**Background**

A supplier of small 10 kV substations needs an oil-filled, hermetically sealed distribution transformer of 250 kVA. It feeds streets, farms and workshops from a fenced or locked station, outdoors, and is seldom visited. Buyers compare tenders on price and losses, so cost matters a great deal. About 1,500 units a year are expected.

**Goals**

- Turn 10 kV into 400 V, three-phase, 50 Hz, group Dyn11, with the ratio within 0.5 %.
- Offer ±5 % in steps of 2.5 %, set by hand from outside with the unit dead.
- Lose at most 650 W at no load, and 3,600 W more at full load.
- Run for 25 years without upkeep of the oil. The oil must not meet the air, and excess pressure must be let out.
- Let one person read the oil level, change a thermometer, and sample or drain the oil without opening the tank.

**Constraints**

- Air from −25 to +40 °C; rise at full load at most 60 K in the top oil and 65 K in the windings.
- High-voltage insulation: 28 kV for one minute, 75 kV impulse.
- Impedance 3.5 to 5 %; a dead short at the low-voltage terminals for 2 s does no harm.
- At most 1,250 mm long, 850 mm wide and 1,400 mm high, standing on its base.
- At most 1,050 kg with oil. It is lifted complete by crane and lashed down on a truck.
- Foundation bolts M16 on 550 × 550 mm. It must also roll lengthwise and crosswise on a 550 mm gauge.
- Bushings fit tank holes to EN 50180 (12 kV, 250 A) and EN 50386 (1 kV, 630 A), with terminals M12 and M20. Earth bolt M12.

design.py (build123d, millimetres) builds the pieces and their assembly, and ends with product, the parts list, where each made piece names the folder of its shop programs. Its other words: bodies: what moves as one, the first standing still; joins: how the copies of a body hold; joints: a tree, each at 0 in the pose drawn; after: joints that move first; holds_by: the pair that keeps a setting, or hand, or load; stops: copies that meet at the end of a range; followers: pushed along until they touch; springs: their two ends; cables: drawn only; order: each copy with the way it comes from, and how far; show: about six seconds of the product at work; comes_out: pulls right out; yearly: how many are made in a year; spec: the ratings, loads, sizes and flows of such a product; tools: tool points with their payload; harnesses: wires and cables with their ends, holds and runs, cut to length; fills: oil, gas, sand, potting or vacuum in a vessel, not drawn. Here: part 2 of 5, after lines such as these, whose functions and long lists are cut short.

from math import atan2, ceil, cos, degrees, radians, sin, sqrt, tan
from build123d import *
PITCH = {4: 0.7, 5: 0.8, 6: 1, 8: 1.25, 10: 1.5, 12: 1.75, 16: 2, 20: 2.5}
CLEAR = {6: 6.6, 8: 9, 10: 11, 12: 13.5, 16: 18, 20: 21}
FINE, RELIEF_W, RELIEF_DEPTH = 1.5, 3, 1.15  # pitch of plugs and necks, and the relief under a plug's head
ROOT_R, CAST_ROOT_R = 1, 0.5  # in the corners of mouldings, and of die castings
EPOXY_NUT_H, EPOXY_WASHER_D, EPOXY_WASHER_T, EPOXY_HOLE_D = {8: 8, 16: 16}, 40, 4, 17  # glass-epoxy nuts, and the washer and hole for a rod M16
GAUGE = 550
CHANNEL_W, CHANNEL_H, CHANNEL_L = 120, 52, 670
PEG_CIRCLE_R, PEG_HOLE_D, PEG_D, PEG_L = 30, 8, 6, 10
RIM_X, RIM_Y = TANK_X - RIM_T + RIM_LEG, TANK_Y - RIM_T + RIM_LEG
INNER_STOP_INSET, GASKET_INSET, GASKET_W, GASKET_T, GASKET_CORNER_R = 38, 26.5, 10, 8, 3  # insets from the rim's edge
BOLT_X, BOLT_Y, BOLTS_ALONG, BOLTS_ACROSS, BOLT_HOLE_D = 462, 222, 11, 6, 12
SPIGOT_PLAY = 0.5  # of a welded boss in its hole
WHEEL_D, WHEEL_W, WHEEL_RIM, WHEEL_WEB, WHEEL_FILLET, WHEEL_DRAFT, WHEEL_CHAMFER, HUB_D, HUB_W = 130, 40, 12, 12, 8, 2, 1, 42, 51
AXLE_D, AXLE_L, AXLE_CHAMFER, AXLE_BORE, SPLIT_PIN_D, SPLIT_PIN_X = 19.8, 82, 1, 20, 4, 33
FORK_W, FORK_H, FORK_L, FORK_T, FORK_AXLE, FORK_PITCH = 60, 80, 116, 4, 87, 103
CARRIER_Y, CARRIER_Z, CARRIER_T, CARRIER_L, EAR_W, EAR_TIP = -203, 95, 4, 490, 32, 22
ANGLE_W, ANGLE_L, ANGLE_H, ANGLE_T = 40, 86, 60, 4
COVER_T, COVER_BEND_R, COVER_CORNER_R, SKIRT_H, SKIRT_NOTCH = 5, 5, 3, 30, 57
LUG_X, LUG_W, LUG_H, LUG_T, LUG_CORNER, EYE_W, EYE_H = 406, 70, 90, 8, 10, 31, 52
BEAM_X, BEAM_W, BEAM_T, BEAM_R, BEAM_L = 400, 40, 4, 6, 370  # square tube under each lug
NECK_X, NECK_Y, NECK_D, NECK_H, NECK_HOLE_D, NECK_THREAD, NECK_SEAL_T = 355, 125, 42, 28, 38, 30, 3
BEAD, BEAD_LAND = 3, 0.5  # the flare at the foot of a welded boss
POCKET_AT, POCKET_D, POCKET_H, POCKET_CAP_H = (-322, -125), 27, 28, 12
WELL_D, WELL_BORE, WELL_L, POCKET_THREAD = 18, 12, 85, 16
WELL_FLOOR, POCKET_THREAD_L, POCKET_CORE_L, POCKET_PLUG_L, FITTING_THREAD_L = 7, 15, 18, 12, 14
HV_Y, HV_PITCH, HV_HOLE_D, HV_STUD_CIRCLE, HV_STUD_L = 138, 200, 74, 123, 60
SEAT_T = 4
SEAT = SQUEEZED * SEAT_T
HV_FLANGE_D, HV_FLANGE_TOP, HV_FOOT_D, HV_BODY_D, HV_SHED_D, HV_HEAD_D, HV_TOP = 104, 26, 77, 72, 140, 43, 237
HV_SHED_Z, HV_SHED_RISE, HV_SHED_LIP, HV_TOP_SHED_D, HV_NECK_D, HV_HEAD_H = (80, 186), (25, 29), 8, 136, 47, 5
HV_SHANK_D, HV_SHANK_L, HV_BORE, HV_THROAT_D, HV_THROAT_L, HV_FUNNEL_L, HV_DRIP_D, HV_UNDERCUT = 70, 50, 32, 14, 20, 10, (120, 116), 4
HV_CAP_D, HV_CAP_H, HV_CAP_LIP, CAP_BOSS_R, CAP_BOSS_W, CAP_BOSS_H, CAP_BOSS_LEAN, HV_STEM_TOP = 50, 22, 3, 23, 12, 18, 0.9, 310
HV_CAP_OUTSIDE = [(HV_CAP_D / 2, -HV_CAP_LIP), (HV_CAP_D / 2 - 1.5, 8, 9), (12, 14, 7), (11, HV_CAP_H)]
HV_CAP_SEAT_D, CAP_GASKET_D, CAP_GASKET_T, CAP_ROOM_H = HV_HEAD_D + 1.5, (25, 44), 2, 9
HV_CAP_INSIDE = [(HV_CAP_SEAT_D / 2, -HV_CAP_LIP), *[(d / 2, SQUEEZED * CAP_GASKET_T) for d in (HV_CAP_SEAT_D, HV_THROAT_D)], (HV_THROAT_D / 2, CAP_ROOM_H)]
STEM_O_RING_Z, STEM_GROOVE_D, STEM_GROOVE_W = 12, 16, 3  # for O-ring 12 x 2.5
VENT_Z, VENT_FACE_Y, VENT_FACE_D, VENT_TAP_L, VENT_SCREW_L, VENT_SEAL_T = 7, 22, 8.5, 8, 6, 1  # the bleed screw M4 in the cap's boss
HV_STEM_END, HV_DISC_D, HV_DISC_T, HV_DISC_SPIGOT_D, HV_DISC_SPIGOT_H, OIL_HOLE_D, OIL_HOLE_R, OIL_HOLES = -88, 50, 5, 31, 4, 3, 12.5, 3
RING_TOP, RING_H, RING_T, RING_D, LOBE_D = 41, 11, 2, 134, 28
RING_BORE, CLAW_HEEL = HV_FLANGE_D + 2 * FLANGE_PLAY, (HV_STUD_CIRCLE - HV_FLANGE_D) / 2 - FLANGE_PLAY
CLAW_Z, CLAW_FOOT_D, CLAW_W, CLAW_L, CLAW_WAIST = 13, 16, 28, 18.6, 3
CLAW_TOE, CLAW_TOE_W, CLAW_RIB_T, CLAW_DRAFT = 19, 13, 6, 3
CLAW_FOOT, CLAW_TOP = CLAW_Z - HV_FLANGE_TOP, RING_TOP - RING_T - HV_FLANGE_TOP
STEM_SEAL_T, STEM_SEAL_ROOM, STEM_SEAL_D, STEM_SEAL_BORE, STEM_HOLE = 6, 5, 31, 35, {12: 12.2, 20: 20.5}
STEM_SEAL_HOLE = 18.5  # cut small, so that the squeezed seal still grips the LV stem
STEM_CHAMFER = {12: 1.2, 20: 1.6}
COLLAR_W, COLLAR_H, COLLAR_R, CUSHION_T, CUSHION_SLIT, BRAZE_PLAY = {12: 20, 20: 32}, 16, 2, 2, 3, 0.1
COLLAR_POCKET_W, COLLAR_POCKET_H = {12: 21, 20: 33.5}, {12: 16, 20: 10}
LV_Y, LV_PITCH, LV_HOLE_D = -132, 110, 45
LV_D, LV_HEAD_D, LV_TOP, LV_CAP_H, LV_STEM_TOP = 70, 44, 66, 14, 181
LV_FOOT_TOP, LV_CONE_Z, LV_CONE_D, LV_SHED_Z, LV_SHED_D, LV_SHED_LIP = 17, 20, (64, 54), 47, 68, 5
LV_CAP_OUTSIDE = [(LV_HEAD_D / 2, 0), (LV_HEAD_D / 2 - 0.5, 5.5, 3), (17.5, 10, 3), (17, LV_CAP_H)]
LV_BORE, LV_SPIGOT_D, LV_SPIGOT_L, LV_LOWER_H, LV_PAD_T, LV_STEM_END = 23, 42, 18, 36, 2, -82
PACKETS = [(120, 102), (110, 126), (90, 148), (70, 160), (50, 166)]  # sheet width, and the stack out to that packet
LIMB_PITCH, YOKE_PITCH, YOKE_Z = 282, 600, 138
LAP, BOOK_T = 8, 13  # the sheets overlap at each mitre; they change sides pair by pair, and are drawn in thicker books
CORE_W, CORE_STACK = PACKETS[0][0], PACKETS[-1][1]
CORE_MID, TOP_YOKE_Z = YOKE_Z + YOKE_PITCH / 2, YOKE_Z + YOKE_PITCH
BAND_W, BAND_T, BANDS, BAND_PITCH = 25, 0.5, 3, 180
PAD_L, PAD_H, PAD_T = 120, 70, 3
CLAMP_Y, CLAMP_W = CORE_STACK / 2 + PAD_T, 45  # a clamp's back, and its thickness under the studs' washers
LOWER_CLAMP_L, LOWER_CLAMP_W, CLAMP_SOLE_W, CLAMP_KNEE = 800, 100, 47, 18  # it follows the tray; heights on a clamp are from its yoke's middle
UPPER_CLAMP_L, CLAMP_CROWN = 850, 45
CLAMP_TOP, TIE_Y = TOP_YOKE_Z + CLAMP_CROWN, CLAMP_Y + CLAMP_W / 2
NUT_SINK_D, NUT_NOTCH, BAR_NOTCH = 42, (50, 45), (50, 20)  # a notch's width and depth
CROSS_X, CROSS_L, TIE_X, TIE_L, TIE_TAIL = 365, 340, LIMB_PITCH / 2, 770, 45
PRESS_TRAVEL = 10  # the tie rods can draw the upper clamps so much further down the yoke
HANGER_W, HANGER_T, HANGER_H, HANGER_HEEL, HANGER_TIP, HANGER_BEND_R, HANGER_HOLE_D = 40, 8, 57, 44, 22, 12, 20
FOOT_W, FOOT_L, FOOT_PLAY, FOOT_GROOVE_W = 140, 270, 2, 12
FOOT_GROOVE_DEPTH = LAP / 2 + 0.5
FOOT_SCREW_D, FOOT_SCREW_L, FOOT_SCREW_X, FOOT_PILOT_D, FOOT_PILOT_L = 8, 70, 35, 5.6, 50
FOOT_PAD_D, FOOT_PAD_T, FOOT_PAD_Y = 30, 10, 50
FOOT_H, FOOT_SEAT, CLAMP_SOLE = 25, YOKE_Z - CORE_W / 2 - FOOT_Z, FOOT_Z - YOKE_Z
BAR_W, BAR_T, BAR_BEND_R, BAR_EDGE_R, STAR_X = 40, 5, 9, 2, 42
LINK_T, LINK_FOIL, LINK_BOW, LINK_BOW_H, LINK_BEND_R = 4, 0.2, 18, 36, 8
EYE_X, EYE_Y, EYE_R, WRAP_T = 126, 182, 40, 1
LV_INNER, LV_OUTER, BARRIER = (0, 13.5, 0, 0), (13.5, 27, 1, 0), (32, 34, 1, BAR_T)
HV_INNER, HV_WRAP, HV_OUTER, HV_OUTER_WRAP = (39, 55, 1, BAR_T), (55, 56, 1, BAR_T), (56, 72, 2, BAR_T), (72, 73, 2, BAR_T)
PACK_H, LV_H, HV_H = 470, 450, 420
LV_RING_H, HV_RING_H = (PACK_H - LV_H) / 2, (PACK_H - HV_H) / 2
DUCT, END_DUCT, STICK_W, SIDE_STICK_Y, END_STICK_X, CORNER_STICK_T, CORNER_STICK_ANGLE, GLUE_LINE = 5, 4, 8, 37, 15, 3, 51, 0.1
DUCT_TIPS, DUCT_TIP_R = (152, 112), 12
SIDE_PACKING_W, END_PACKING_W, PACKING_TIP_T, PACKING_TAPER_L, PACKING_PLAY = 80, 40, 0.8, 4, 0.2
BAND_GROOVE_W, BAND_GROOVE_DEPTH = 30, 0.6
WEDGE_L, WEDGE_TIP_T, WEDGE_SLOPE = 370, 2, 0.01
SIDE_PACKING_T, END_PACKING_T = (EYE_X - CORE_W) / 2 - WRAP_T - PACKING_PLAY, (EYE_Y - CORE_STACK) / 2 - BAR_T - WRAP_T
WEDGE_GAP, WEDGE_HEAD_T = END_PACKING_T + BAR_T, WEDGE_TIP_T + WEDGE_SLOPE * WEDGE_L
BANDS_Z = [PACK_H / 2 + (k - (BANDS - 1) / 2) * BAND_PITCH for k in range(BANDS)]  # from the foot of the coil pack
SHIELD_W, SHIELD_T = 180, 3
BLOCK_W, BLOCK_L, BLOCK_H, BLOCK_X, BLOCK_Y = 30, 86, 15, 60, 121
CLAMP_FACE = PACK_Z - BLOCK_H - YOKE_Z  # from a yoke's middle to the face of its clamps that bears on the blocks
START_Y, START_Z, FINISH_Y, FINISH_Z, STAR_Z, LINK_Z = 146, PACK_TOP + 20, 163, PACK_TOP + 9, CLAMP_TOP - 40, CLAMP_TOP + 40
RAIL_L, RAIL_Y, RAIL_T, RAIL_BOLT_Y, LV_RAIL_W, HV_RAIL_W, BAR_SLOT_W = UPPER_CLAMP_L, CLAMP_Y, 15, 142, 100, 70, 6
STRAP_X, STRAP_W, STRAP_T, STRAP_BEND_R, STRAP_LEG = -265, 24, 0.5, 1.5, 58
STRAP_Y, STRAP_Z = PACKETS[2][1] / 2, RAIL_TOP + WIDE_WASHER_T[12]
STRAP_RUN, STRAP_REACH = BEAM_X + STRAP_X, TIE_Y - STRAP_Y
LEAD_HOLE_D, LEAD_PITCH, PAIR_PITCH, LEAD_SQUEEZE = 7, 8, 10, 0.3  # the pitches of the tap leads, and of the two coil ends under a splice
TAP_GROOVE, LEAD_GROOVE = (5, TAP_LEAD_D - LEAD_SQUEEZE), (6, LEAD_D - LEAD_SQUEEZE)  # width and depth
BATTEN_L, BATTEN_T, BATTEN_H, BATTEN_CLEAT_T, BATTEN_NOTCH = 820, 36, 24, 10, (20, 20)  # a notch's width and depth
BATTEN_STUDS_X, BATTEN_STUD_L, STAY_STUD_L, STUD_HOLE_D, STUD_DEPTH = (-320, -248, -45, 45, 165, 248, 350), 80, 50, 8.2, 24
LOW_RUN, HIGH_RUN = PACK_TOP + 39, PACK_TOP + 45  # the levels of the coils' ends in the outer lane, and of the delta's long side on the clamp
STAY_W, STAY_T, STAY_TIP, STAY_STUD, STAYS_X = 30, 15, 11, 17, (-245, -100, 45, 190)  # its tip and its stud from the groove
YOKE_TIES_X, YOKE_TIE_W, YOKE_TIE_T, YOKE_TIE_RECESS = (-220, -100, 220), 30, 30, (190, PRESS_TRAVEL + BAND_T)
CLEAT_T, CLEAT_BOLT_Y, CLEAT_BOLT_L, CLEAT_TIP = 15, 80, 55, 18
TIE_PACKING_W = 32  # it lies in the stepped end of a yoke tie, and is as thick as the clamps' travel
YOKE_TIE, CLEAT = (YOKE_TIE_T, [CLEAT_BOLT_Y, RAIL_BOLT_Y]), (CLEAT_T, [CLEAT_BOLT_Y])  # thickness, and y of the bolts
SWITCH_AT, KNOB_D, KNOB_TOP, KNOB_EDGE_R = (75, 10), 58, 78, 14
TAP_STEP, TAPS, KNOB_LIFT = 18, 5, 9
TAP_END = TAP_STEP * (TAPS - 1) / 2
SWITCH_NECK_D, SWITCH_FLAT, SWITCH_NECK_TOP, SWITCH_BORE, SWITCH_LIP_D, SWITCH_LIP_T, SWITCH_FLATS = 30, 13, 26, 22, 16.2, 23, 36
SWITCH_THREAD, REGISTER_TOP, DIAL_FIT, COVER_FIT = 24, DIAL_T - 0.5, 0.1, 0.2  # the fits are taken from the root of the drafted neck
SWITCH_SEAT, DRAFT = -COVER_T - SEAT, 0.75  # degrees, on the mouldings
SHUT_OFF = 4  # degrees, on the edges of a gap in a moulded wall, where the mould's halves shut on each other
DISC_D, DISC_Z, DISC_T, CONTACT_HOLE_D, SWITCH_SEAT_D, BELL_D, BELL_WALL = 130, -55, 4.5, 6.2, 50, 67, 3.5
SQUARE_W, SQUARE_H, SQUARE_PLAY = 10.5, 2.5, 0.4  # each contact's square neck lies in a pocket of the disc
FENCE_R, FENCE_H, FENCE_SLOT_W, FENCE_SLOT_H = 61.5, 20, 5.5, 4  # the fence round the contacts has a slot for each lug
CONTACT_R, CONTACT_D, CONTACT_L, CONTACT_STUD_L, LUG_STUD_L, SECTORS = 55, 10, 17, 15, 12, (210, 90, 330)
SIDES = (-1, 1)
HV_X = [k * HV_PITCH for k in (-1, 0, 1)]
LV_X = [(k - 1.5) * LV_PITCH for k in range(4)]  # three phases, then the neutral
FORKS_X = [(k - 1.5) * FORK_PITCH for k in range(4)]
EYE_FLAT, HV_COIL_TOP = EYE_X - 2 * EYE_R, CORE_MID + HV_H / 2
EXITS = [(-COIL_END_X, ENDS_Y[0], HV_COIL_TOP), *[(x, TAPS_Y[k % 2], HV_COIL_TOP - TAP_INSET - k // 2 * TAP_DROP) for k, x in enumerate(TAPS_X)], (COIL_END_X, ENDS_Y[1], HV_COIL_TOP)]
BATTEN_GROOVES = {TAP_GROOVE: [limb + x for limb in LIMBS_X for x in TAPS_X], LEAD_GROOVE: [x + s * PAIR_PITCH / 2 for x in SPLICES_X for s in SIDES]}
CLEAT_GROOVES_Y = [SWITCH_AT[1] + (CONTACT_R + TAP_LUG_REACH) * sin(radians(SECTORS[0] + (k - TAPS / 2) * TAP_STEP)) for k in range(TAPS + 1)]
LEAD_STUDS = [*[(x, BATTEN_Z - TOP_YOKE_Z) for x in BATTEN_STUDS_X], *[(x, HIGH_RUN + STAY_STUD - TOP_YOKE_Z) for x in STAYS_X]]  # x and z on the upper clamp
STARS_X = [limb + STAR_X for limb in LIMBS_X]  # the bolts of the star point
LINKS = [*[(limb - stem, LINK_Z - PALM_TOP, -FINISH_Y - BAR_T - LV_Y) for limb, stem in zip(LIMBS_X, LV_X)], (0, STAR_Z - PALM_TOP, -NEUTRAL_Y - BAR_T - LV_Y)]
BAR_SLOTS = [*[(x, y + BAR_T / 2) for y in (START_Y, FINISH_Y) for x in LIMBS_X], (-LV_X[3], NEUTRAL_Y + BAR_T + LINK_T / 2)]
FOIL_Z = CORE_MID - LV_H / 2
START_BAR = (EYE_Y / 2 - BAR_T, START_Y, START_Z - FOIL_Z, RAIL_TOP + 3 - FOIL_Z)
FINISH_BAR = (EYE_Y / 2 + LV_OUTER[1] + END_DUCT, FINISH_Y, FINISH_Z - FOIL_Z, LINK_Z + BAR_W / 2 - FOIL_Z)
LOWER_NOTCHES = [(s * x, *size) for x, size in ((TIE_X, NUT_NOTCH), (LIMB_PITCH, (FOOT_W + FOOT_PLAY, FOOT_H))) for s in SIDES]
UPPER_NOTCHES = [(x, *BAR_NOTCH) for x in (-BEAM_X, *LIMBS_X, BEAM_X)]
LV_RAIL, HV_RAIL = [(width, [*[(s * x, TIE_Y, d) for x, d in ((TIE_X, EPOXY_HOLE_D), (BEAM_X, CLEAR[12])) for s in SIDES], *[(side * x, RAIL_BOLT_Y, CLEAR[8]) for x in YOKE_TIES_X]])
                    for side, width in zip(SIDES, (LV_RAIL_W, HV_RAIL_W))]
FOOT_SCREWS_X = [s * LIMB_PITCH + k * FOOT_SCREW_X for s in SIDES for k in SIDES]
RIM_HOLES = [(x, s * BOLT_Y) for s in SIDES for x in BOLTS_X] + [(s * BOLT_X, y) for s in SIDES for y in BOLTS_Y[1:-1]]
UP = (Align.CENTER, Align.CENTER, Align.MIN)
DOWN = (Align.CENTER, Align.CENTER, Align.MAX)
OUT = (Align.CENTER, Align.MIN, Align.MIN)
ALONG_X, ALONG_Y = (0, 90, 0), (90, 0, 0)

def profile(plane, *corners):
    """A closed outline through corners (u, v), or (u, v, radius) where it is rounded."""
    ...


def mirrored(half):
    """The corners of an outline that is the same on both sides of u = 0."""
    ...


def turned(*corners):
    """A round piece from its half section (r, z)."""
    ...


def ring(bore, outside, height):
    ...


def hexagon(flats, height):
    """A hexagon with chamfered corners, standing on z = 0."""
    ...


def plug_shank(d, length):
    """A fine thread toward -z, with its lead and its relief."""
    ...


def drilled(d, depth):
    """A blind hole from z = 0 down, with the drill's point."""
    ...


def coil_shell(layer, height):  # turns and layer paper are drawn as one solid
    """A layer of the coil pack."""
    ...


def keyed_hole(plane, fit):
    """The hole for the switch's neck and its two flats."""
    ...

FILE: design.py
# ---------------------------------------------------------------- rollers

def wheel_dish():
    """The cast hollow, from the hub's face out to the rim's."""
    hub, rim = HUB_D / 2, WHEEL_D / 2 - WHEEL_RIM
    return [(hub - WHEEL_DRAFT, HUB_W / 2), (hub, WHEEL_WEB / 2, WHEEL_FILLET), (rim - WHEEL_DRAFT, WHEEL_WEB / 2, WHEEL_FILLET), (rim, WHEEL_W / 2)]


def make_wheel():
    half = [(AXLE_BORE / 2, HUB_W / 2), *wheel_dish(), (WHEEL_D / 2 - WHEEL_CHAMFER, WHEEL_W / 2), (WHEEL_D / 2, WHEEL_W / 2 - WHEEL_CHAMFER)]
    return turned(*half, *[(r, -z, *rest) for r, z, *rest in reversed(half)])


def make_fork():
    w, t = FORK_W / 2, FORK_T
    with BuildPart() as piece:
        extrude(profile(Plane.XY, (-w, 0, 2 * t), (-w, -FORK_L), (t - w, -FORK_L), (t - w, -t, t), (w - t, -t, t), (w - t, -FORK_L), (w, -FORK_L), (w, 0, 2 * t)), FORK_H / 2, both=True)
        with Locations((0, -FORK_AXLE, 0)):
            Cylinder(AXLE_BORE / 2, FORK_W, rotation=ALONG_X, mode=Mode.SUBTRACT)
        with Locations(Plane.XZ):
            Hole(CLEAR[16] / 2)
            with Locations((0, PEG_CIRCLE_R)):
                Hole(PEG_D / 2)
    return piece.part


def make_axle():
    with BuildPart() as piece:
        Cylinder(AXLE_D / 2, AXLE_L)
        chamfer(piece.edges().filter_by(GeomType.CIRCLE), AXLE_CHAMFER)
        with Locations(*[(0, 0, s * SPLIT_PIN_X) for s in SIDES]):
            Cylinder(SPLIT_PIN_D / 2, 2 * AXLE_D, rotation=ALONG_Y, mode=Mode.SUBTRACT)
    return piece.part


def make_roller_carrier():
    with BuildPart() as piece:
        with BuildSketch() as plan:
            Rectangle(CARRIER_L, FORK_H)
            Rectangle(GAUGE + 2 * EAR_TIP, EAR_W)
            fillet(plan.vertices(), 3)
        extrude(amount=-CARRIER_T)
        with Locations(*[(x, 0) for x in (-GAUGE / 2, *FORKS_X, GAUGE / 2)]):
            Hole(CLEAR[16] / 2)
        with Locations(*[(x, PEG_CIRCLE_R) for x in FORKS_X]):
            Hole(PEG_HOLE_D / 2)
    return piece.part


def make_carrier_angle():
    t = ANGLE_T
    with BuildPart() as piece:
        extrude(profile(Plane.YZ, (0, 0, 2 * t), (0, ANGLE_H), (-t, ANGLE_H), (-t, t, t), (-ANGLE_L, t), (-ANGLE_L, 0)), ANGLE_W / 2, both=True)
        with Locations((0, -GAUGE / 2 - CARRIER_Y), Location((0, 0, CARRIER_Z - CHANNEL_H), ALONG_Y)):
            Hole(CLEAR[16] / 2)
    return piece.part


# ---------------------------------------------------------------- cover

def skirt_section(plane, edge):
    inner, outer = COVER_BEND_R, COVER_BEND_R + COVER_T
    with BuildSketch(plane) as skirt:
        with Locations((edge, -outer)):
            Circle(outer)
            Circle(inner, mode=Mode.SUBTRACT)
            Rectangle(outer, outer, align=Align.MIN, mode=Mode.INTERSECT)
        with Locations((edge + inner, -SKIRT_H)):
            Rectangle(COVER_T, SKIRT_H - outer, align=Align.MIN)
        mirror(about=Plane.YZ)
    return skirt.sketch


def make_cover():
    """Its face is z = 0."""
    with BuildPart() as piece:
        with BuildSketch():
            RectangleRounded(2 * RIM_X, 2 * RIM_Y, COVER_CORNER_R)
        extrude(amount=-COVER_T)
        extrude(skirt_section(Plane.YZ, RIM_Y), RIM_X - SKIRT_NOTCH, both=True)
        extrude(skirt_section(Plane.XZ, RIM_X), RIM_Y - SKIRT_NOTCH, both=True)
        with Locations(*RIM_HOLES):
            Hole(BOLT_HOLE_D / 2)
        with Locations(*[(x, HV_Y) for x in HV_X]):
            Hole(HV_HOLE_D / 2)  # tank hole to EN 50180
        with Locations(*[(x, LV_Y) for x in LV_X]):
            Hole(LV_HOLE_D / 2)  # tank hole to EN 50386
        with Locations((-NECK_X, NECK_Y), (NECK_X, -NECK_Y)):
            Hole(NECK_HOLE_D / 2)
        with Locations(POCKET_AT):
            Hole((WELL_D + SPIGOT_PLAY) / 2)
        extrude(keyed_hole(Plane(SWITCH_AT), COVER_FIT), -COVER_T, mode=Mode.SUBTRACT)
        # a slit joins the LV holes, so that no steel ring closes round one phase
        with Locations((0, LV_Y)):
            Box(3 * LV_PITCH, COVER_T, COVER_T, align=DOWN, mode=Mode.SUBTRACT)
    return piece.part


def make_slit_filler():
    """Non-magnetic steel, welded into the slit and painted over."""
    with BuildPart() as piece:
        Box(LV_PITCH - LV_HOLE_D, COVER_T, COVER_T, align=DOWN)
    return piece.part


def make_lifting_lug():
    with BuildPart() as piece:
        with BuildSketch(Plane.XZ) as face:
            Rectangle(LUG_W, LUG_H, align=OUT[:2])
            chamfer(face.vertices().group_by(Axis.Y)[-1], LUG_CORNER)
            with Locations((0, LUG_H / 2)):
                SlotOverall(EYE_H, EYE_W, rotation=90, mode=Mode.SUBTRACT)
        extrude(amount=LUG_T / 2, both=True)
    return piece.part


def make_lifting_beam():
    """Takes a lug's pull to the two hangers and across the cover; its ends are open to the oil."""
    with BuildPart() as piece:
        with BuildSketch(Plane.XZ):
            RectangleRounded(BEAM_W, BEAM_W, BEAM_R)
            offset(amount=-BEAM_T, mode=Mode.SUBTRACT)
        extrude(amount=BEAM_L / 2, both=True)
    return piece.part


def make_neck():
    """One is the filler and takes the relief valve, the other takes the level indicator."""
    bore, spigot, r = NECK_THREAD / 2, (NECK_HOLE_D - SPIGOT_PLAY) / 2, NECK_D / 2
    return turned((bore, -COVER_T), (spigot, -COVER_T), (spigot, 0), (r + BEAD, 0), (r + BEAD, BEAD_LAND), (r, BEAD), (r, NECK_H), (bore, NECK_H))


def make_thermometer_pocket():
    well, r = WELL_D / 2, POCKET_D / 2
    with BuildPart() as piece:
        revolve(profile(Plane.XZ, (0, -WELL_L), (well - 1, -WELL_L), (well, 1 - WELL_L), (well, 0), (r + BEAD, 0), (r + BEAD, BEAD_LAND), (r, BEAD), (r, POCKET_H), (0, POCKET_H)), Axis.Z)
        with Locations((0, 0, POCKET_H)):
            add(drilled(WELL_BORE, POCKET_H + WELL_L - WELL_FLOOR), mode=Mode.SUBTRACT)
            add(drilled(POCKET_THREAD - FINE, POCKET_CORE_L), mode=Mode.SUBTRACT)
            Hole(POCKET_THREAD / 2, POCKET_THREAD_L)
    return piece.part


def make_pocket_plug():
    with BuildPart() as piece:
        add(hexagon(POCKET_D, POCKET_CAP_H))
        add(plug_shank(POCKET_THREAD, POCKET_PLUG_L))
    return piece.part


def make_cover_gasket():
    with BuildPart() as piece:
        with BuildSketch():
            RectangleRounded(2 * (RIM_X - GASKET_INSET), 2 * (RIM_Y - GASKET_INSET), GASKET_CORNER_R + GASKET_W)
            offset(amount=-GASKET_W, mode=Mode.SUBTRACT)
        extrude(amount=GASKET_T)
    return piece.part


def make_neck_gasket():
    return ring(NECK_THREAD, NECK_D, NECK_SEAL_T)


# ---------------------------------------------------------------- bushings

def shed(k, under, tip, over, blend):
    """The corners of the lower (0) or the upper shed, from the radius under it round its drip edge to the radius over it."""
    z = HV_SHED_Z[k]
    return [(under, z + HV_UNDERCUT, 5), (HV_DRIP_D[k] / 2, z, 20), (tip, z, 4), (tip, z + HV_SHED_LIP, 5), (over, z + HV_SHED_RISE[k], blend)]


def collar_square(width, height):
    with BuildPart() as piece:
        with BuildSketch():
            RectangleRounded(width, width, COLLAR_R)
        extrude(amount=height)
    return piece.part


def make_hv_insulator():
    bore, shank, flange, foot, body, head = (d / 2 for d in (HV_BORE, HV_SHANK_D, HV_FLANGE_D, HV_FOOT_D, HV_BODY_D, HV_HEAD_D))
    throat, mouth = HV_THROAT_D / 2, HV_TOP - HV_THROAT_L - COLLAR_POCKET_H[12]
    with BuildPart() as piece:
        revolve(profile(Plane.XZ, (bore, -HV_SHANK_L), (shank, -HV_SHANK_L, 5), (shank, SEAT), (flange, SEAT, 2), (flange, HV_FLANGE_TOP, 3), (foot, HV_FLANGE_TOP, 3),
                        *shed(0, foot, HV_SHED_D / 2, body, 9), *shed(1, body, HV_TOP_SHED_D / 2, HV_NECK_D / 2, 24),
                        (head, HV_TOP - HV_HEAD_H), (head, HV_TOP, 2), (throat, HV_TOP), (throat, mouth), (bore, mouth - HV_FUNNEL_L)), Axis.Z)
        with Locations((0, 0, mouth - HV_FUNNEL_L)):
            add(collar_square(COLLAR_POCKET_W[12], HV_FUNNEL_L + COLLAR_POCKET_H[12]), mode=Mode.SUBTRACT)
    return piece.part


def cap_boss():
    """A round-topped rib toward +y."""
    w, r = CAP_BOSS_W / 2, CAP_BOSS_R
    with BuildPart() as boss:
        extrude(profile(Plane.XZ, *mirrored([(w + CAP_BOSS_LEAN, 0), (w, CAP_BOSS_H, w)])), HV_CAP_D / 2, dir=(0, 1, 0))
        revolve(profile(Plane.XZ, (0, 0), (r + CAP_BOSS_LEAN, 0), (r, CAP_BOSS_H + 0.1, 2), (0, CAP_BOSS_H + 0.1)), Axis.Z, mode=Mode.INTERSECT)
    return boss.part


def make_hv_cap():
    """Air rises past the collar and through the throat into the room round the stem, and is let out at the bleed screw."""
    with BuildPart() as piece:
        revolve(profile(Plane.XZ, (0, -HV_CAP_LIP), *HV_CAP_OUTSIDE, (0, HV_CAP_H)), Axis.Z)
        add(cap_boss())
        revolve(profile(Plane.XZ, (0, -HV_CAP_LIP), *HV_CAP_INSIDE, (0, CAP_ROOM_H)), Axis.Z, mode=Mode.SUBTRACT)
        Hole(STEM_HOLE[12] / 2)
        with Locations((0, 0, STEM_O_RING_Z)):
            Cylinder(STEM_GROOVE_D / 2, STEM_GROOVE_W, mode=Mode.SUBTRACT)
        with Locations(Plane((0, VENT_FACE_Y, VENT_Z), z_dir=(0, 1, 0))):  # spot-faced and tapped M4
            Cylinder(VENT_FACE_D / 2, VENT_FACE_D, align=UP, mode=Mode.SUBTRACT)
            Hole((4 - PITCH[4]) / 2, VENT_FACE_Y)
            Hole(4 / 2, VENT_TAP_L)
    return piece.part


def stem(d, bottom, top):
    with BuildPart() as piece:
        with Locations((0, 0, bottom)):
            Cylinder(d / 2, top - bottom, align=UP)
        chamfer(piece.edges().filter_by(GeomType.CIRCLE), STEM_CHAMFER[d])
    return piece.part


def make_hv_stem():
    """Stud M12."""
    return stem(12, HV_STEM_END, HV_STEM_TOP)


def make_hv_gasket():
    return ring(HV_SHANK_D, HV_FLANGE_D, SEAT_T)


def make_hv_cap_gasket():
    """It seals the cap, and is the spring of the stem's clamp."""
    return ring(*CAP_GASKET_D, CAP_GASKET_T)


def stem_collar(d):
    with BuildPart() as piece:
        add(collar_square(COLLAR_W[d], COLLAR_H))
        Hole((d + BRAZE_PLAY) / 2)
    return piece.part


def make_hv_stem_collar():
    return stem_collar(12)


def make_hv_collar_cushion():
    """Its slit and the corners of its hole let the air up to the cap."""
    with BuildPart() as piece:
        add(collar_square(COLLAR_W[12], CUSHION_T))
        with BuildSketch():
            RectangleRounded(STEM_HOLE[12], STEM_HOLE[12], 2 * COLLAR_R)
            Rectangle(CUSHION_SLIT, COLLAR_W[12], align=OUT[:2])
        extrude(amount=CUSHION_T, mode=Mode.SUBTRACT)
    return piece.part


def make_hv_end_disc():
    """Centres the stem in the insulator's bore, and lets the oil in."""
    with BuildPart() as piece:
        Cylinder(HV_DISC_D / 2, HV_DISC_T, align=DOWN)
        Cylinder(HV_DISC_SPIGOT_D / 2, HV_DISC_SPIGOT_H, align=UP)
        Hole(STEM_HOLE[12] / 2)
        with PolarLocations(OIL_HOLE_R, OIL_HOLES):
            Hole(OIL_HOLE_D / 2)
    return piece.part


def lobed_outline(inset):
    with BuildSketch(Plane.XY.offset(-RING_H)) as plan:
        Circle(RING_D / 2 - inset)
        with PolarLocations(HV_STUD_CIRCLE / 2, 4):
            Circle(LOBE_D / 2 - inset)
        fillet([v for v in plan.vertices() if abs(Vector(v).length - RING_D / 2 + inset) < 0.01], 40 + inset)
    return plan.sketch


def lobed_cup(inset):
    """All that lies within the clamp ring's outside (inset 0), or within its inside."""
    with BuildPart() as cup:
        extrude(lobed_outline(inset), RING_H - inset)
        fillet(cup.edges().group_by(Axis.Z)[-1], 3 * RING_T - inset)
    return cup.part


def make_clamp_ring():
    """A pressing with a turned-down rim; its face is z = 0."""
    with BuildPart() as piece:
        add(lobed_cup(0))
        add(lobed_cup(RING_T), mode=Mode.SUBTRACT)
        Hole(RING_BORE / 2)
        with PolarLocations(HV_STUD_CIRCLE / 2, 4):
            Hole(CLEAR[10] / 2)
    return piece.part


def claw_hole():
    """Cored from both ends."""
    r, slope = CLEAR[10] / 2, tan(radians(CLAW_DRAFT - 1))
    return turned((0, CLAW_FOOT), (r - CLAW_FOOT * slope, CLAW_FOOT), (r, 0), (r + CLAW_TOP * slope, CLAW_TOP), (0, CLAW_TOP))


def make_claw():
    """Sits round a stud, with its toe toward -x on the insulator's flange; the die parts there, at z = 0."""
    corner, boss, lean = CLAW_FOOT_D / 2 - 1, CLAW_L / 2 - 0.7, CLAW_TOP * tan(radians(CLAW_DRAFT))
    with BuildPart() as piece:
        for z, heel, back, width in ((CLAW_FOOT, CLAW_HEEL - lean / 2, CLAW_FOOT_D / 2, CLAW_FOOT_D + 1), (0, CLAW_HEEL, CLAW_L / 2, CLAW_W)):
            with BuildSketch(Plane.XY.offset(z)), Locations(((back - heel) / 2, 0)):
                RectangleRounded(heel + back, width, corner)
        loft()
        with BuildSketch():
            RectangleRounded(CLAW_L, CLAW_W, corner)
        extrude(amount=CLAW_WAIST, taper=CLAW_DRAFT)
        with BuildSketch():
            RectangleRounded(CLAW_TOE, CLAW_TOE_W, 3, align=(Align.MAX, Align.CENTER))
        extrude(amount=CLAW_WAIST, taper=CLAW_DRAFT)
        Cone(boss, boss - lean / 2, CLAW_TOP, align=UP)  # the ring bears on this boss
        for z, reach, width in ((0, CLAW_TOE - 1, CLAW_RIB_T), (CLAW_TOP, boss + 3, CLAW_RIB_T - lean)):
            with BuildSketch(Plane.XY.offset(z)):
                RectangleRounded(reach, width, 1.5, align=(Align.MAX, Align.CENTER))
        loft()
        waist = piece.faces().filter_by(Plane.XY).group_by(Axis.Z)[-2][0]
        fillet(waist.inner_wires()[0].edges(), CAST_ROOT_R)
        add(claw_hole(), mode=Mode.SUBTRACT)
    return piece.part

def make_lv_insulator():
    bore, spigot, r, head = LV_BORE / 2, LV_SPIGOT_D / 2, LV_D / 2, LV_HEAD_D / 2
    return turned((bore, -LV_SPIGOT_L), (spigot, -LV_SPIGOT_L, 2), (spigot, SEAT), (r, SEAT, 1.5), (r, LV_FOOT_TOP, 4), (LV_CONE_D[0] / 2, LV_CONE_Z, 3),
                  (LV_CONE_D[1] / 2, LV_SHED_Z, 1), (LV_SHED_D / 2, LV_SHED_Z, 2), (LV_SHED_D / 2, LV_SHED_Z + LV_SHED_LIP, 3), (head, LV_TOP), (bore, LV_TOP))


def make_lv_lower_insulator():
    recess, depth, r = LV_HOLE_D / 2, LV_SPIGOT_L - COVER_T + 1, LV_D / 2
    with BuildPart() as piece:
        revolve(profile(Plane.XZ, (LV_BORE / 2, -LV_LOWER_H), (r - 3, -LV_LOWER_H, 4), (r, -depth, 4), (r, 0, 1.5), (recess, 0), (recess, -depth, 2), (LV_BORE / 2, -depth)), Axis.Z)
        with Locations((0, 0, -LV_LOWER_H)):
            add(collar_square(COLLAR_POCKET_W[20], COLLAR_POCKET_H[20]), mode=Mode.SUBTRACT)
    return piece.part


def make_lv_cap():
    bore, room = STEM_HOLE[20] / 2, STEM_SEAL_BORE / 2
    return turned((room, 0), *LV_CAP_OUTSIDE, (bore, LV_CAP_H), (bore, STEM_SEAL_ROOM), (room, STEM_SEAL_ROOM))


def make_lv_stem():
    """Stud M20."""
    return stem(20, LV_STEM_END, LV_STEM_TOP)


def make_lv_gasket():
    return ring(LV_SPIGOT_D + 1, LV_D, SEAT_T)


def make_lv_stem_seal():
    return ring(STEM_SEAL_HOLE, STEM_SEAL_D, STEM_SEAL_T)


def make_lv_stem_collar():
    return stem_collar(20)


def make_lv_collar_cushion():
    with BuildPart() as piece:
        add(collar_square(COLLAR_W[20], CUSHION_T))
        Hole(STEM_HOLE[20] / 2)
    return piece.part


def make_lv_cushion():
    return ring(LV_SPIGOT_D + 1.5, LV_D, LV_PAD_T)


# ---------------------------------------------------------------- core and clamps

def books():
    """Each book of sheets: half their width, how far they are shifted along their length, and the book's middle plane and thickness."""
    inner, shift = 0, LAP / 2
    for width, stack in PACKETS:
        count = max(1, round((stack / 2 - inner) / BOOK_T))
        thickness = (stack / 2 - inner) / count
        for _ in range(count):
            for s in SIDES:
                yield width / 2, s * shift, Plane.XZ.offset(s * (inner + thickness / 2)), thickness
            inner, shift = inner + thickness, -shift


def make_outer_limb():
    """Mitred strips; the long edge is toward +x."""
    h = YOKE_PITCH / 2
    with BuildPart() as piece:
        for w, shift, plane, thickness in books():
            extrude(profile(plane, (w, shift - h - w), (w, shift + h + w), (-w, shift + h - w), (-w, shift + w - h)), thickness / 2, both=True)
    return piece.part


def make_middle_limb():
    """Its points are cut off centre, to meet the vees of the shifted yoke sheets."""
    h = YOKE_PITCH / 2
    with BuildPart() as piece:
        for w, shift, plane, thickness in books():
            foot = [(-w, w + shift - h), (shift, -h), (w, w - shift - h)]
            extrude(profile(plane, *foot, *[(-x, -z) for x, z in foot]), thickness / 2, both=True)
    return piece.part


def make_yoke():
    """Mitred strips, with a vee toward +z for the middle limb."""
    with BuildPart() as piece:
        for w, shift, plane, thickness in books():
            sheet = [(0, 0), *mirrored([(w, w), (LIMB_PITCH - w, w), (LIMB_PITCH + w, -w)])]
            extrude(profile(plane, *[(x + shift, z) for x, z in sheet]), thickness / 2, both=True)
        # two sheets of the top yoke part round the earth strap; it is drawn as a slit in both yokes
        with Locations((STRAP_X, STRAP_Y + STRAP_T / 2, TOP_YOKE_Z - STRAP_Z)):
            Box(STRAP_W + 1, STRAP_T, STRAP_LEG + 1, align=UP, mode=Mode.SUBTRACT)
    return piece.part


def core_band():
    """Glass tape, drawn taut over the steps of the core."""
    quarter = [(width / 2, stack / 2) for width, stack in PACKETS]
    half = [*[(u, -v) for u, v in reversed(quarter)], *quarter]
    with BuildPart() as piece:
        with BuildSketch():
            inside = Polygon(*mirrored(half), align=None)
            offset(amount=BAND_T)
            add(inside, mode=Mode.SUBTRACT)
        extrude(amount=BAND_W / 2, both=True)
    return piece.part


def make_limb_band():
    return core_band()


def make_yoke_band():
    """Wound with 2 kN round the yoke alone, on each side of the middle limb: it presses the middle joint, and leaves the clamps free to slide."""
    return core_band()


def make_yoke_pad():
    """One presses on each joint."""
    with BuildPart() as piece:
        Box(PAD_L, PAD_T, PAD_H)
    return piece.part


def yoke_clamp(section, length, notches):
    """A beam along x with its back on y = 0, notched across its underside and drilled for the studs and the tie rods; z = 0 is the yoke's middle."""
    with BuildPart() as piece:
        extrude(profile(Plane.YZ, *section), length / 2, both=True)
        for x, width, depth in notches:
            with Locations((x, *section[0])):
                Box(width, LOWER_CLAMP_W, depth, align=OUT, mode=Mode.SUBTRACT)
        with Locations(Plane.XZ), GridLocations(2 * CROSS_X, 0, 2, 1):
            Hole(EPOXY_HOLE_D / 2)
        with Locations(*[(s * TIE_X, CLAMP_W / 2) for s in SIDES]):
            Hole(EPOXY_HOLE_D / 2)
    return piece.part


def lower_clamp_section():
    return [(0, CLAMP_SOLE), (CLAMP_SOLE_W, CLAMP_SOLE), (LOWER_CLAMP_W, CLAMP_KNEE), (LOWER_CLAMP_W, CLAMP_FACE), (0, CLAMP_FACE)]


def make_lower_clamp():
    """The coils stand on it. The feet are housed in its sole, and the nuts of the rods and studs are sunk in it."""
    with BuildPart() as piece:
        add(yoke_clamp(lower_clamp_section(), LOWER_CLAMP_L, LOWER_NOTCHES))
        with BuildSketch(Plane.XZ.offset(-CLAMP_W)), GridLocations(2 * CROSS_X, 0, 2, 1):
            Circle(NUT_SINK_D / 2)
        extrude(amount=-LOWER_CLAMP_W, mode=Mode.SUBTRACT)
        with Locations(*[(x, CLAMP_W / 2, CLAMP_SOLE + FOOT_H) for x in FOOT_SCREWS_X]):
            Cylinder(FOOT_PILOT_D / 2, FOOT_PILOT_L, align=UP, mode=Mode.SUBTRACT)
    return piece.part


def make_upper_clamp():
    """It rests on the coil blocks alone, so that the tie rods press the coils. Its notches clear the LV bars and the nuts of the hanger studs.
    Both clamps are drilled for the studs of the lead batten and the stays, so that either serves the HV side."""
    with BuildPart() as piece:
        add(yoke_clamp([(0, -CLAMP_FACE), (CLAMP_W, -CLAMP_FACE), (CLAMP_W, CLAMP_CROWN), (0, CLAMP_CROWN)], UPPER_CLAMP_L, UPPER_NOTCHES))
        with Locations(*[(s * BEAM_X, CLAMP_W / 2) for s in SIDES]):
            Hole(CLEAR[12] / 2)
        with Locations(*[Plane((x, CLAMP_W, z), z_dir=(0, 1, 0)) for x, z in LEAD_STUDS]):
            add(drilled(STUD_HOLE_D, STUD_DEPTH), mode=Mode.SUBTRACT)
    return piece.part


def cross_strip(thickness, bolts_y, gap, gaps_y):
    """A strip along y, with gaps (width, depth) across its underside."""
    with BuildPart() as piece:
        Box(YOKE_TIE_W, 2 * (max(bolts_y) + CLEAT_TIP), thickness, align=UP)
        with Locations(*[(0, y) for y in gaps_y]):
            Box(YOKE_TIE_W, *gap, align=UP, mode=Mode.SUBTRACT)
        with Locations(*[(0, s * y) for y in bolts_y for s in SIDES]):
            Hole(CLEAR[8] / 2)
    return piece.part


def make_yoke_tie():
    """Bridges the top yoke from rail to rail without touching it, and carries the tap leads 30 above it. Its ends are stepped down for their packing."""
    with BuildPart() as piece:
        add(cross_strip(*YOKE_TIE, YOKE_TIE_RECESS, [0]))
        with Locations(*[(0, s * RAIL_BOLT_Y, YOKE_TIE_T) for s in SIDES]):
            Box(YOKE_TIE_W, 2 * CLEAT_TIP, PRESS_TRAVEL, align=DOWN, mode=Mode.SUBTRACT)
    return piece.part


def make_tie_packing():  # the ten sheets are drawn as one solid
    """Slotted sheets of 1 mm. As the clamps come down, as many are drawn out sideways and slipped under the tie, so that the bolt's grip stays."""
    with BuildPart() as piece:
        with BuildSketch():
            Rectangle(YOKE_TIE_W, TIE_PACKING_W)
            with Locations((-YOKE_TIE_W / 2, 0)):
                SlotCenterToCenter(YOKE_TIE_W, CLEAR[8], mode=Mode.SUBTRACT)
        extrude(amount=PRESS_TRAVEL)
    return piece.part


def make_lead_cleat():
    """Holds an outer coil's six tap leads down on a yoke tie, each in its own groove."""
    return cross_strip(*CLEAT, TAP_GROOVE, CLEAT_GROOVES_Y)


def make_core_foot():
    with BuildPart() as piece:
        Box(FOOT_W, FOOT_L, FOOT_H, align=UP)
        with Locations((0, 0, FOOT_SEAT)):
            Box(FOOT_W, CORE_STACK, FOOT_H, align=UP, mode=Mode.SUBTRACT)
        with BuildSketch(Plane.XY.offset(FOOT_SEAT)), GridLocations(CORE_W - LAP / 2, 0, 2, 1):  # for the points of the lapped sheets
            SlotCenterToCenter(PACKETS[0][1], FOOT_GROOVE_W, rotation=90)
        extrude(amount=-FOOT_GROOVE_DEPTH, mode=Mode.SUBTRACT)
        with Locations(-Plane.XY), GridLocations(2 * FOOT_SCREW_X, 2 * TIE_Y, 2, 2):
            CounterSinkHole(CLEAR[FOOT_SCREW_D] / 2, FOOT_SCREW_D, counter_sink_angle=90)
    return piece.part


def make_foot_pad():
    """The active part hangs from the cover. The hanger studs are set to the depth of the welded tank, so that these pads bear most of its weight."""
    with BuildPart() as piece:
        Cylinder(FOOT_PAD_D / 2, FOOT_PAD_T, align=UP)
    return piece.part


def make_hanger():
    """Welded under a lifting beam. Its foot is held between two nuts on a stud at the origin, with 4 mm of play all round and 6 of setting up and down."""
    t, r, heel = HANGER_T, HANGER_BEND_R, -HANGER_HEEL
    with BuildPart() as piece:
        extrude(profile(Plane.YZ, (heel, 0, r + t), (HANGER_TIP, 0), (HANGER_TIP, t), (heel + t, t, r), (heel + t, HANGER_H), (heel, HANGER_H)), HANGER_W / 2, both=True)
        Hole(HANGER_HOLE_D / 2)
    return piece.part


def make_core_earth_strap():
    """Laced 30 deep between the sheets of the top yoke, which the clamps press on it, and led over the LV rail to a hanger stud: the core's one earth."""
    t, r = STRAP_T, STRAP_BEND_R
    with BuildPart() as piece:
        extrude(profile(Plane.YZ, (0, -STRAP_LEG), (t, -STRAP_LEG), (t, 0, r), (STRAP_REACH, 0), (STRAP_REACH, t), (0, t, r + t)), STRAP_W / 2, both=True)
        with Locations((STRAP_RUN / 2, STRAP_REACH)):
            Box(STRAP_RUN + STRAP_W, STRAP_W, t, align=UP)
        with Locations((STRAP_RUN, STRAP_REACH)):
            Hole(CLEAR[12] / 2)
    return piece.part


# ---------------------------------------------------------------- coils and leads

def make_core_wrap():
    with BuildPart() as piece:
        with BuildSketch():
            with Locations((0, BAR_T / 2)):  # the start bar lies between it and the foil
                RectangleRounded(EYE_X, EYE_Y - BAR_T, EYE_R)
            offset(amount=-WRAP_T, mode=Mode.SUBTRACT)
        extrude(amount=PACK_H)
    return piece.part


def packing(width, *face):
    """Glued on the limb by its back, x = 0, before the coil comes; it is grooved for the bands, and bears the inward force of a short circuit. face: corners (x, z)."""
    with BuildPart() as piece:
        extrude(profile(Plane.XZ, (0, 0), *face, (0, PACK_H)), width / 2, both=True)
        with Locations(*[(0, 0, z) for z in BANDS_Z]):
            Box(2 * BAND_GROOVE_DEPTH, width, BAND_GROOVE_W, mode=Mode.SUBTRACT)
    return piece.part


def lead_in(thickness):
    """The face of a parallel packing, whose bevelled top leads the coil on."""
    return (thickness, 0), (thickness, PACK_H - PACKING_TAPER_L), (PACKING_TIP_T, PACK_H)


def make_side_packing():
    return packing(SIDE_PACKING_W, *lead_in(SIDE_PACKING_T))


def make_end_packing():
    return packing(END_PACKING_W, *lead_in(END_PACKING_T))


def make_taper_packing():
    """The seat of the wedge, on the limb's rear face."""
    top = WEDGE_GAP - WEDGE_HEAD_T
    return packing(END_PACKING_W, (top + WEDGE_SLOPE * PACK_H, 0), (top, PACK_H))


def make_coil_wedge():
    """It drops in loose, and tightens along its whole length as it is tapped home, glued and cut off flush: 100 of travel either way take up 1 mm in the stack."""
    with BuildPart() as piece:
        extrude(profile(Plane.XZ, (0, 0), (WEDGE_HEAD_T, 0), (WEDGE_TIP_T, WEDGE_L), (0, WEDGE_L)), END_PACKING_W / 2, both=True)
    return piece.part


def make_lv_coil():
    """One foil from the start bar to the finish bar; the sticks of the two end ducts are wound in at half its turns."""
    with BuildPart() as piece:
        for layer in (LV_INNER, LV_OUTER):
            add(coil_shell(layer, LV_H))
        with GridLocations(*DUCT_TIPS, 2, 2):  # the layer paper's resin fills the thin tips of the ducts
            Cylinder(DUCT_TIP_R, LV_H, align=UP)
    return piece.part


def make_lv_inner_end_ring():
    return coil_shell(LV_INNER, LV_RING_H)


def make_lv_outer_end_ring():
    return coil_shell(LV_OUTER, LV_RING_H)


def make_main_barrier():
    return coil_shell(BARRIER, PACK_H)


def make_hv_inner_coil():
    return coil_shell(HV_INNER, HV_H)


def make_hv_section_wrap():
    """Insulates the two sections from each other. It is open across the rear duct, which the tap leads rise in."""
    with BuildPart() as piece:
        add(coil_shell(HV_WRAP, PACK_H))
        Box(EYE_FLAT, EYE_Y, PACK_H, align=OUT, mode=Mode.SUBTRACT)
    return piece.part


def make_hv_outer_coil():
    return coil_shell(HV_OUTER, HV_H)


def make_hv_outer_wrap():
    return coil_shell(HV_OUTER_WRAP, PACK_H)


def hv_end_ring(layer, lead):
    with BuildPart() as piece:
        add(coil_shell(layer, HV_RING_H))
        with Locations(lead[:2]):
            Hole(LEAD_HOLE_D / 2)
    return piece.part


def make_hv_inner_end_ring():
    return hv_end_ring(HV_INNER, EXITS[0])


def make_hv_outer_end_ring():
    return hv_end_ring(HV_OUTER, EXITS[-1])


def stick_radius(thickness):
    return thickness / 2 - 0.5


def stick(thickness):
    with BuildPart() as piece:
        with BuildSketch():
            RectangleRounded(thickness, STICK_W, stick_radius(thickness))
        extrude(amount=PACK_H)
    return piece.part


def make_duct_stick():
    return stick(DUCT)


def make_end_stick():
    return stick(END_DUCT)


def make_corner_stick():
    """Lies where an end duct tapers off toward the core's window."""
    return stick(CORNER_STICK_T)


def make_phase_barrier():
    with BuildPart() as piece:
        Box(SHIELD_T, SHIELD_W, PACK_H, align=UP)
    return piece.part


def make_coil_block():
    with BuildPart() as piece:
        Box(BLOCK_W, BLOCK_L, BLOCK_H, align=UP)
    return piece.part


def lead_bar(coil_y, riser_y, turn, end):
    """Welded along the foil's edge, then cranked out toward -y past the clamp. z = 0 is the foil's lower edge."""
    t, r = BAR_T, BAR_BEND_R
    with BuildPart() as piece:
        extrude(profile(Plane.YZ, (-coil_y, 0), (-coil_y, turn + t, r + t), (-riser_y, turn + t, r), (-riser_y, end), (-riser_y - t, end),
                        (-riser_y - t, turn, r + t), (-coil_y - t, turn, r), (-coil_y - t, 0)), BAR_W / 2, both=True)
    return piece.part


def make_start_bar():
    """Its ear brings the bolt of the star point out from behind the finish bar."""
    with BuildPart() as piece:
        add(lead_bar(*START_BAR))
        with Locations((STAR_X / 2, -START_Y - BAR_T / 2, STAR_Z - FOIL_Z)):
            Box(STAR_X + BAR_W, BAR_T, BAR_W)
        with Locations(Location((STAR_X, -START_Y, STAR_Z - FOIL_Z), ALONG_Y)):
            Hole(CLEAR[12] / 2)
    return piece.part


def make_finish_bar():
    """Round-edged, since it faces the HV winding."""
    with BuildPart() as piece:
        add(lead_bar(*FINISH_BAR))
        ends = piece.faces().sort_by(Axis.Z)
        fillet(piece.edges().filter_by(Axis.X, reverse=True) - ends[0].edges() - ends[-1].edges(), BAR_EDGE_R)
        with Locations(Location((0, -FINISH_Y, LINK_Z - FOIL_Z), ALONG_Y)):
            Hole(CLEAR[12] / 2)
    return piece.part


def make_neutral_bar():
    with BuildPart() as piece:
        with Locations((STAR_X, 0)):
            Box(2 * LIMB_PITCH + BAR_W, BAR_T, BAR_W)
        with Locations(*[Location((x, 0, 0), ALONG_Y) for x in (*STARS_X, LV_X[3])]):
            Hole(CLEAR[12] / 2)
    return piece.part


def link(bolt_x, z, y):  # the foils are drawn as one solid
    """A pack of copper foils from a bar's bolt to the palm on an LV stem, whose axis is z. Palm and leg are press-welded; the loose bow lets the cover breathe."""
    t, w, r, out = LINK_T, BAR_W / 2, LINK_BEND_R, y - LINK_BOW
    with BuildPart() as piece:
        with BuildSketch(Plane.YZ):
            with BuildLine():
                FilletPolyline((w, -t), (out, -t), (y, -LINK_BOW_H), (y, z - w), radius=r)
                offset(amount=t, side=Side.RIGHT)
            make_face()
        extrude(amount=w, both=True)
        with Locations((bolt_x / 2, y - t / 2, z)):
            Box(abs(bolt_x) + BAR_W, t, BAR_W)
        Cylinder(CLEAR[20] / 2, t, align=DOWN, mode=Mode.SUBTRACT)
        with Locations((bolt_x, y - t / 2, z)):
            Cylinder(CLEAR[12] / 2, t, rotation=ALONG_Y, mode=Mode.SUBTRACT)
    return piece.part


def make_left_link():
    return link(*LINKS[0])


def make_middle_link():
    return link(*LINKS[1])


def make_right_link():
    return link(*LINKS[2])


def make_neutral_link():
    return link(*LINKS[3])


def rail(width, holes):
    with BuildPart() as piece:
        with Locations((0, RAIL_Y)):
            Box(RAIL_L, width, RAIL_T, align=OUT)
        for x, y, d in holes:
            with Locations((x, y)):
                Hole(d / 2)
    return piece.part


def make_hv_lead_rail():
    """Carries the yoke ties. The leads rise clear behind its edge."""
    return rail(*HV_RAIL)


def batten_strip(thickness):
    """A strip along x with its back on y = 0, drilled for the batten's studs."""
    with BuildPart() as piece:
        with Locations((0, thickness / 2)):
            Box(BATTEN_L, thickness, BATTEN_H)
        with Locations(Plane.XZ), Locations(*[(x, 0) for x in BATTEN_STUDS_X]):
            Hole(CLEAR[8] / 2)
    return piece.part


def make_lead_batten():
    """Its face has a groove for each tap lead and each coil end. The notches in its back clear the nuts of the yoke ties."""
    with BuildPart() as piece:
        add(batten_strip(BATTEN_T))
        with BuildSketch():
            for (width, depth), places in BATTEN_GROOVES.items():
                with Locations(*[(x, BATTEN_T - depth / 2) for x in places]):
                    Rectangle(width, depth)
            with Locations(*[(x, 0) for x in YOKE_TIES_X]):
                Rectangle(*BATTEN_NOTCH, align=OUT[:2])
        extrude(amount=BATTEN_H / 2, both=True, mode=Mode.SUBTRACT)
    return piece.part


def make_batten_cleat():
    """Shuts the batten's grooves."""
    return batten_strip(BATTEN_CLEAT_T)


def make_lead_stay():
    """Holds the delta's long side on the clamp, in a groove along x at z = 0. Its top butts against the batten, so that it can't turn on its stud."""
    width, depth = LEAD_GROOVE
    with BuildPart() as piece:
        with Locations((0, 0, -STAY_TIP)):
            Box(STAY_W, STAY_T, CLAMP_TOP - BATTEN_H - HIGH_RUN + STAY_TIP, align=OUT)
        with Locations((0, depth / 2)):
            Box(STAY_W, depth, width, mode=Mode.SUBTRACT)
        with Locations(Location((0, 0, STAY_STUD), ALONG_Y)):
            Hole(CLEAR[8] / 2)
    return piece.part


def make_lv_bar_rail():
    """Braces the six bars against short-circuit forces."""
    with BuildPart() as piece:
        add(rail(*LV_RAIL))
        with BuildSketch():
            with Locations(*BAR_SLOTS):
                SlotCenterToCenter(BAR_W, BAR_SLOT_W)
        extrude(amount=RAIL_T, mode=Mode.SUBTRACT)
    return piece.part


# ---------------------------------------------------------------- tap switch

CONTACT_ANGLES = [[sector + (k - TAPS / 2) * TAP_STEP for k in range(TAPS + 1)] for sector in SECTORS]
CONTACT_SPOTS = [Rot(Z=angle) * Pos(CONTACT_R, 0, DISC_Z) for sector in CONTACT_ANGLES for angle in sector]
INDEX_SPOTS = [Rot(Z=-90 - TAP_END + k * TAP_STEP) for k in range(TAPS)]


def switch_bell(bore_top, bore_mouth):
    """The base's inside, from its lip down to the disc; the shaft's bore is given by its two radii."""
    step = SWITCH_NECK_TOP - SWITCH_LIP_T
    return [(SWITCH_LIP_D / 2, SWITCH_NECK_TOP), (SWITCH_LIP_D / 2 + 0.25, step), (bore_top, step, ROOT_R), (bore_mouth, SWITCH_SEAT - 1),
            (SWITCH_BORE / 2 + 1, SWITCH_SEAT - DISC_T), (SWITCH_SEAT_D / 2 - BELL_WALL, SWITCH_SEAT - DISC_T, ROOT_R), (BELL_D / 2 - BELL_WALL, DISC_Z, DISC_T)]


def switch_fence():
    """The fence's inside, from the disc down to its edge."""
    return [(FENCE_R, DISC_Z, ROOT_R / 2), (FENCE_R + FENCE_H * tan(radians(DRAFT)), DISC_Z - FENCE_H)]


def contact_keys():
    """The pocket that keeps a contact from turning, and the slot that keeps its lug pointing outward."""
    with BuildPart() as keys:
        with BuildSketch(Plane.XY.offset(SQUARE_H)):
            Rectangle(SQUARE_W + SQUARE_PLAY, SQUARE_W + SQUARE_PLAY)
        extrude(amount=-SQUARE_H, taper=-DRAFT)
        with BuildSketch(Plane.XY.offset(FENCE_SLOT_H - FENCE_H)), Locations((FENCE_R - CONTACT_R, 0)):
            Rectangle(2 * DISC_T, FENCE_SLOT_W)
        extrude(amount=-FENCE_SLOT_H, taper=-SHUT_OFF)
    return keys.part
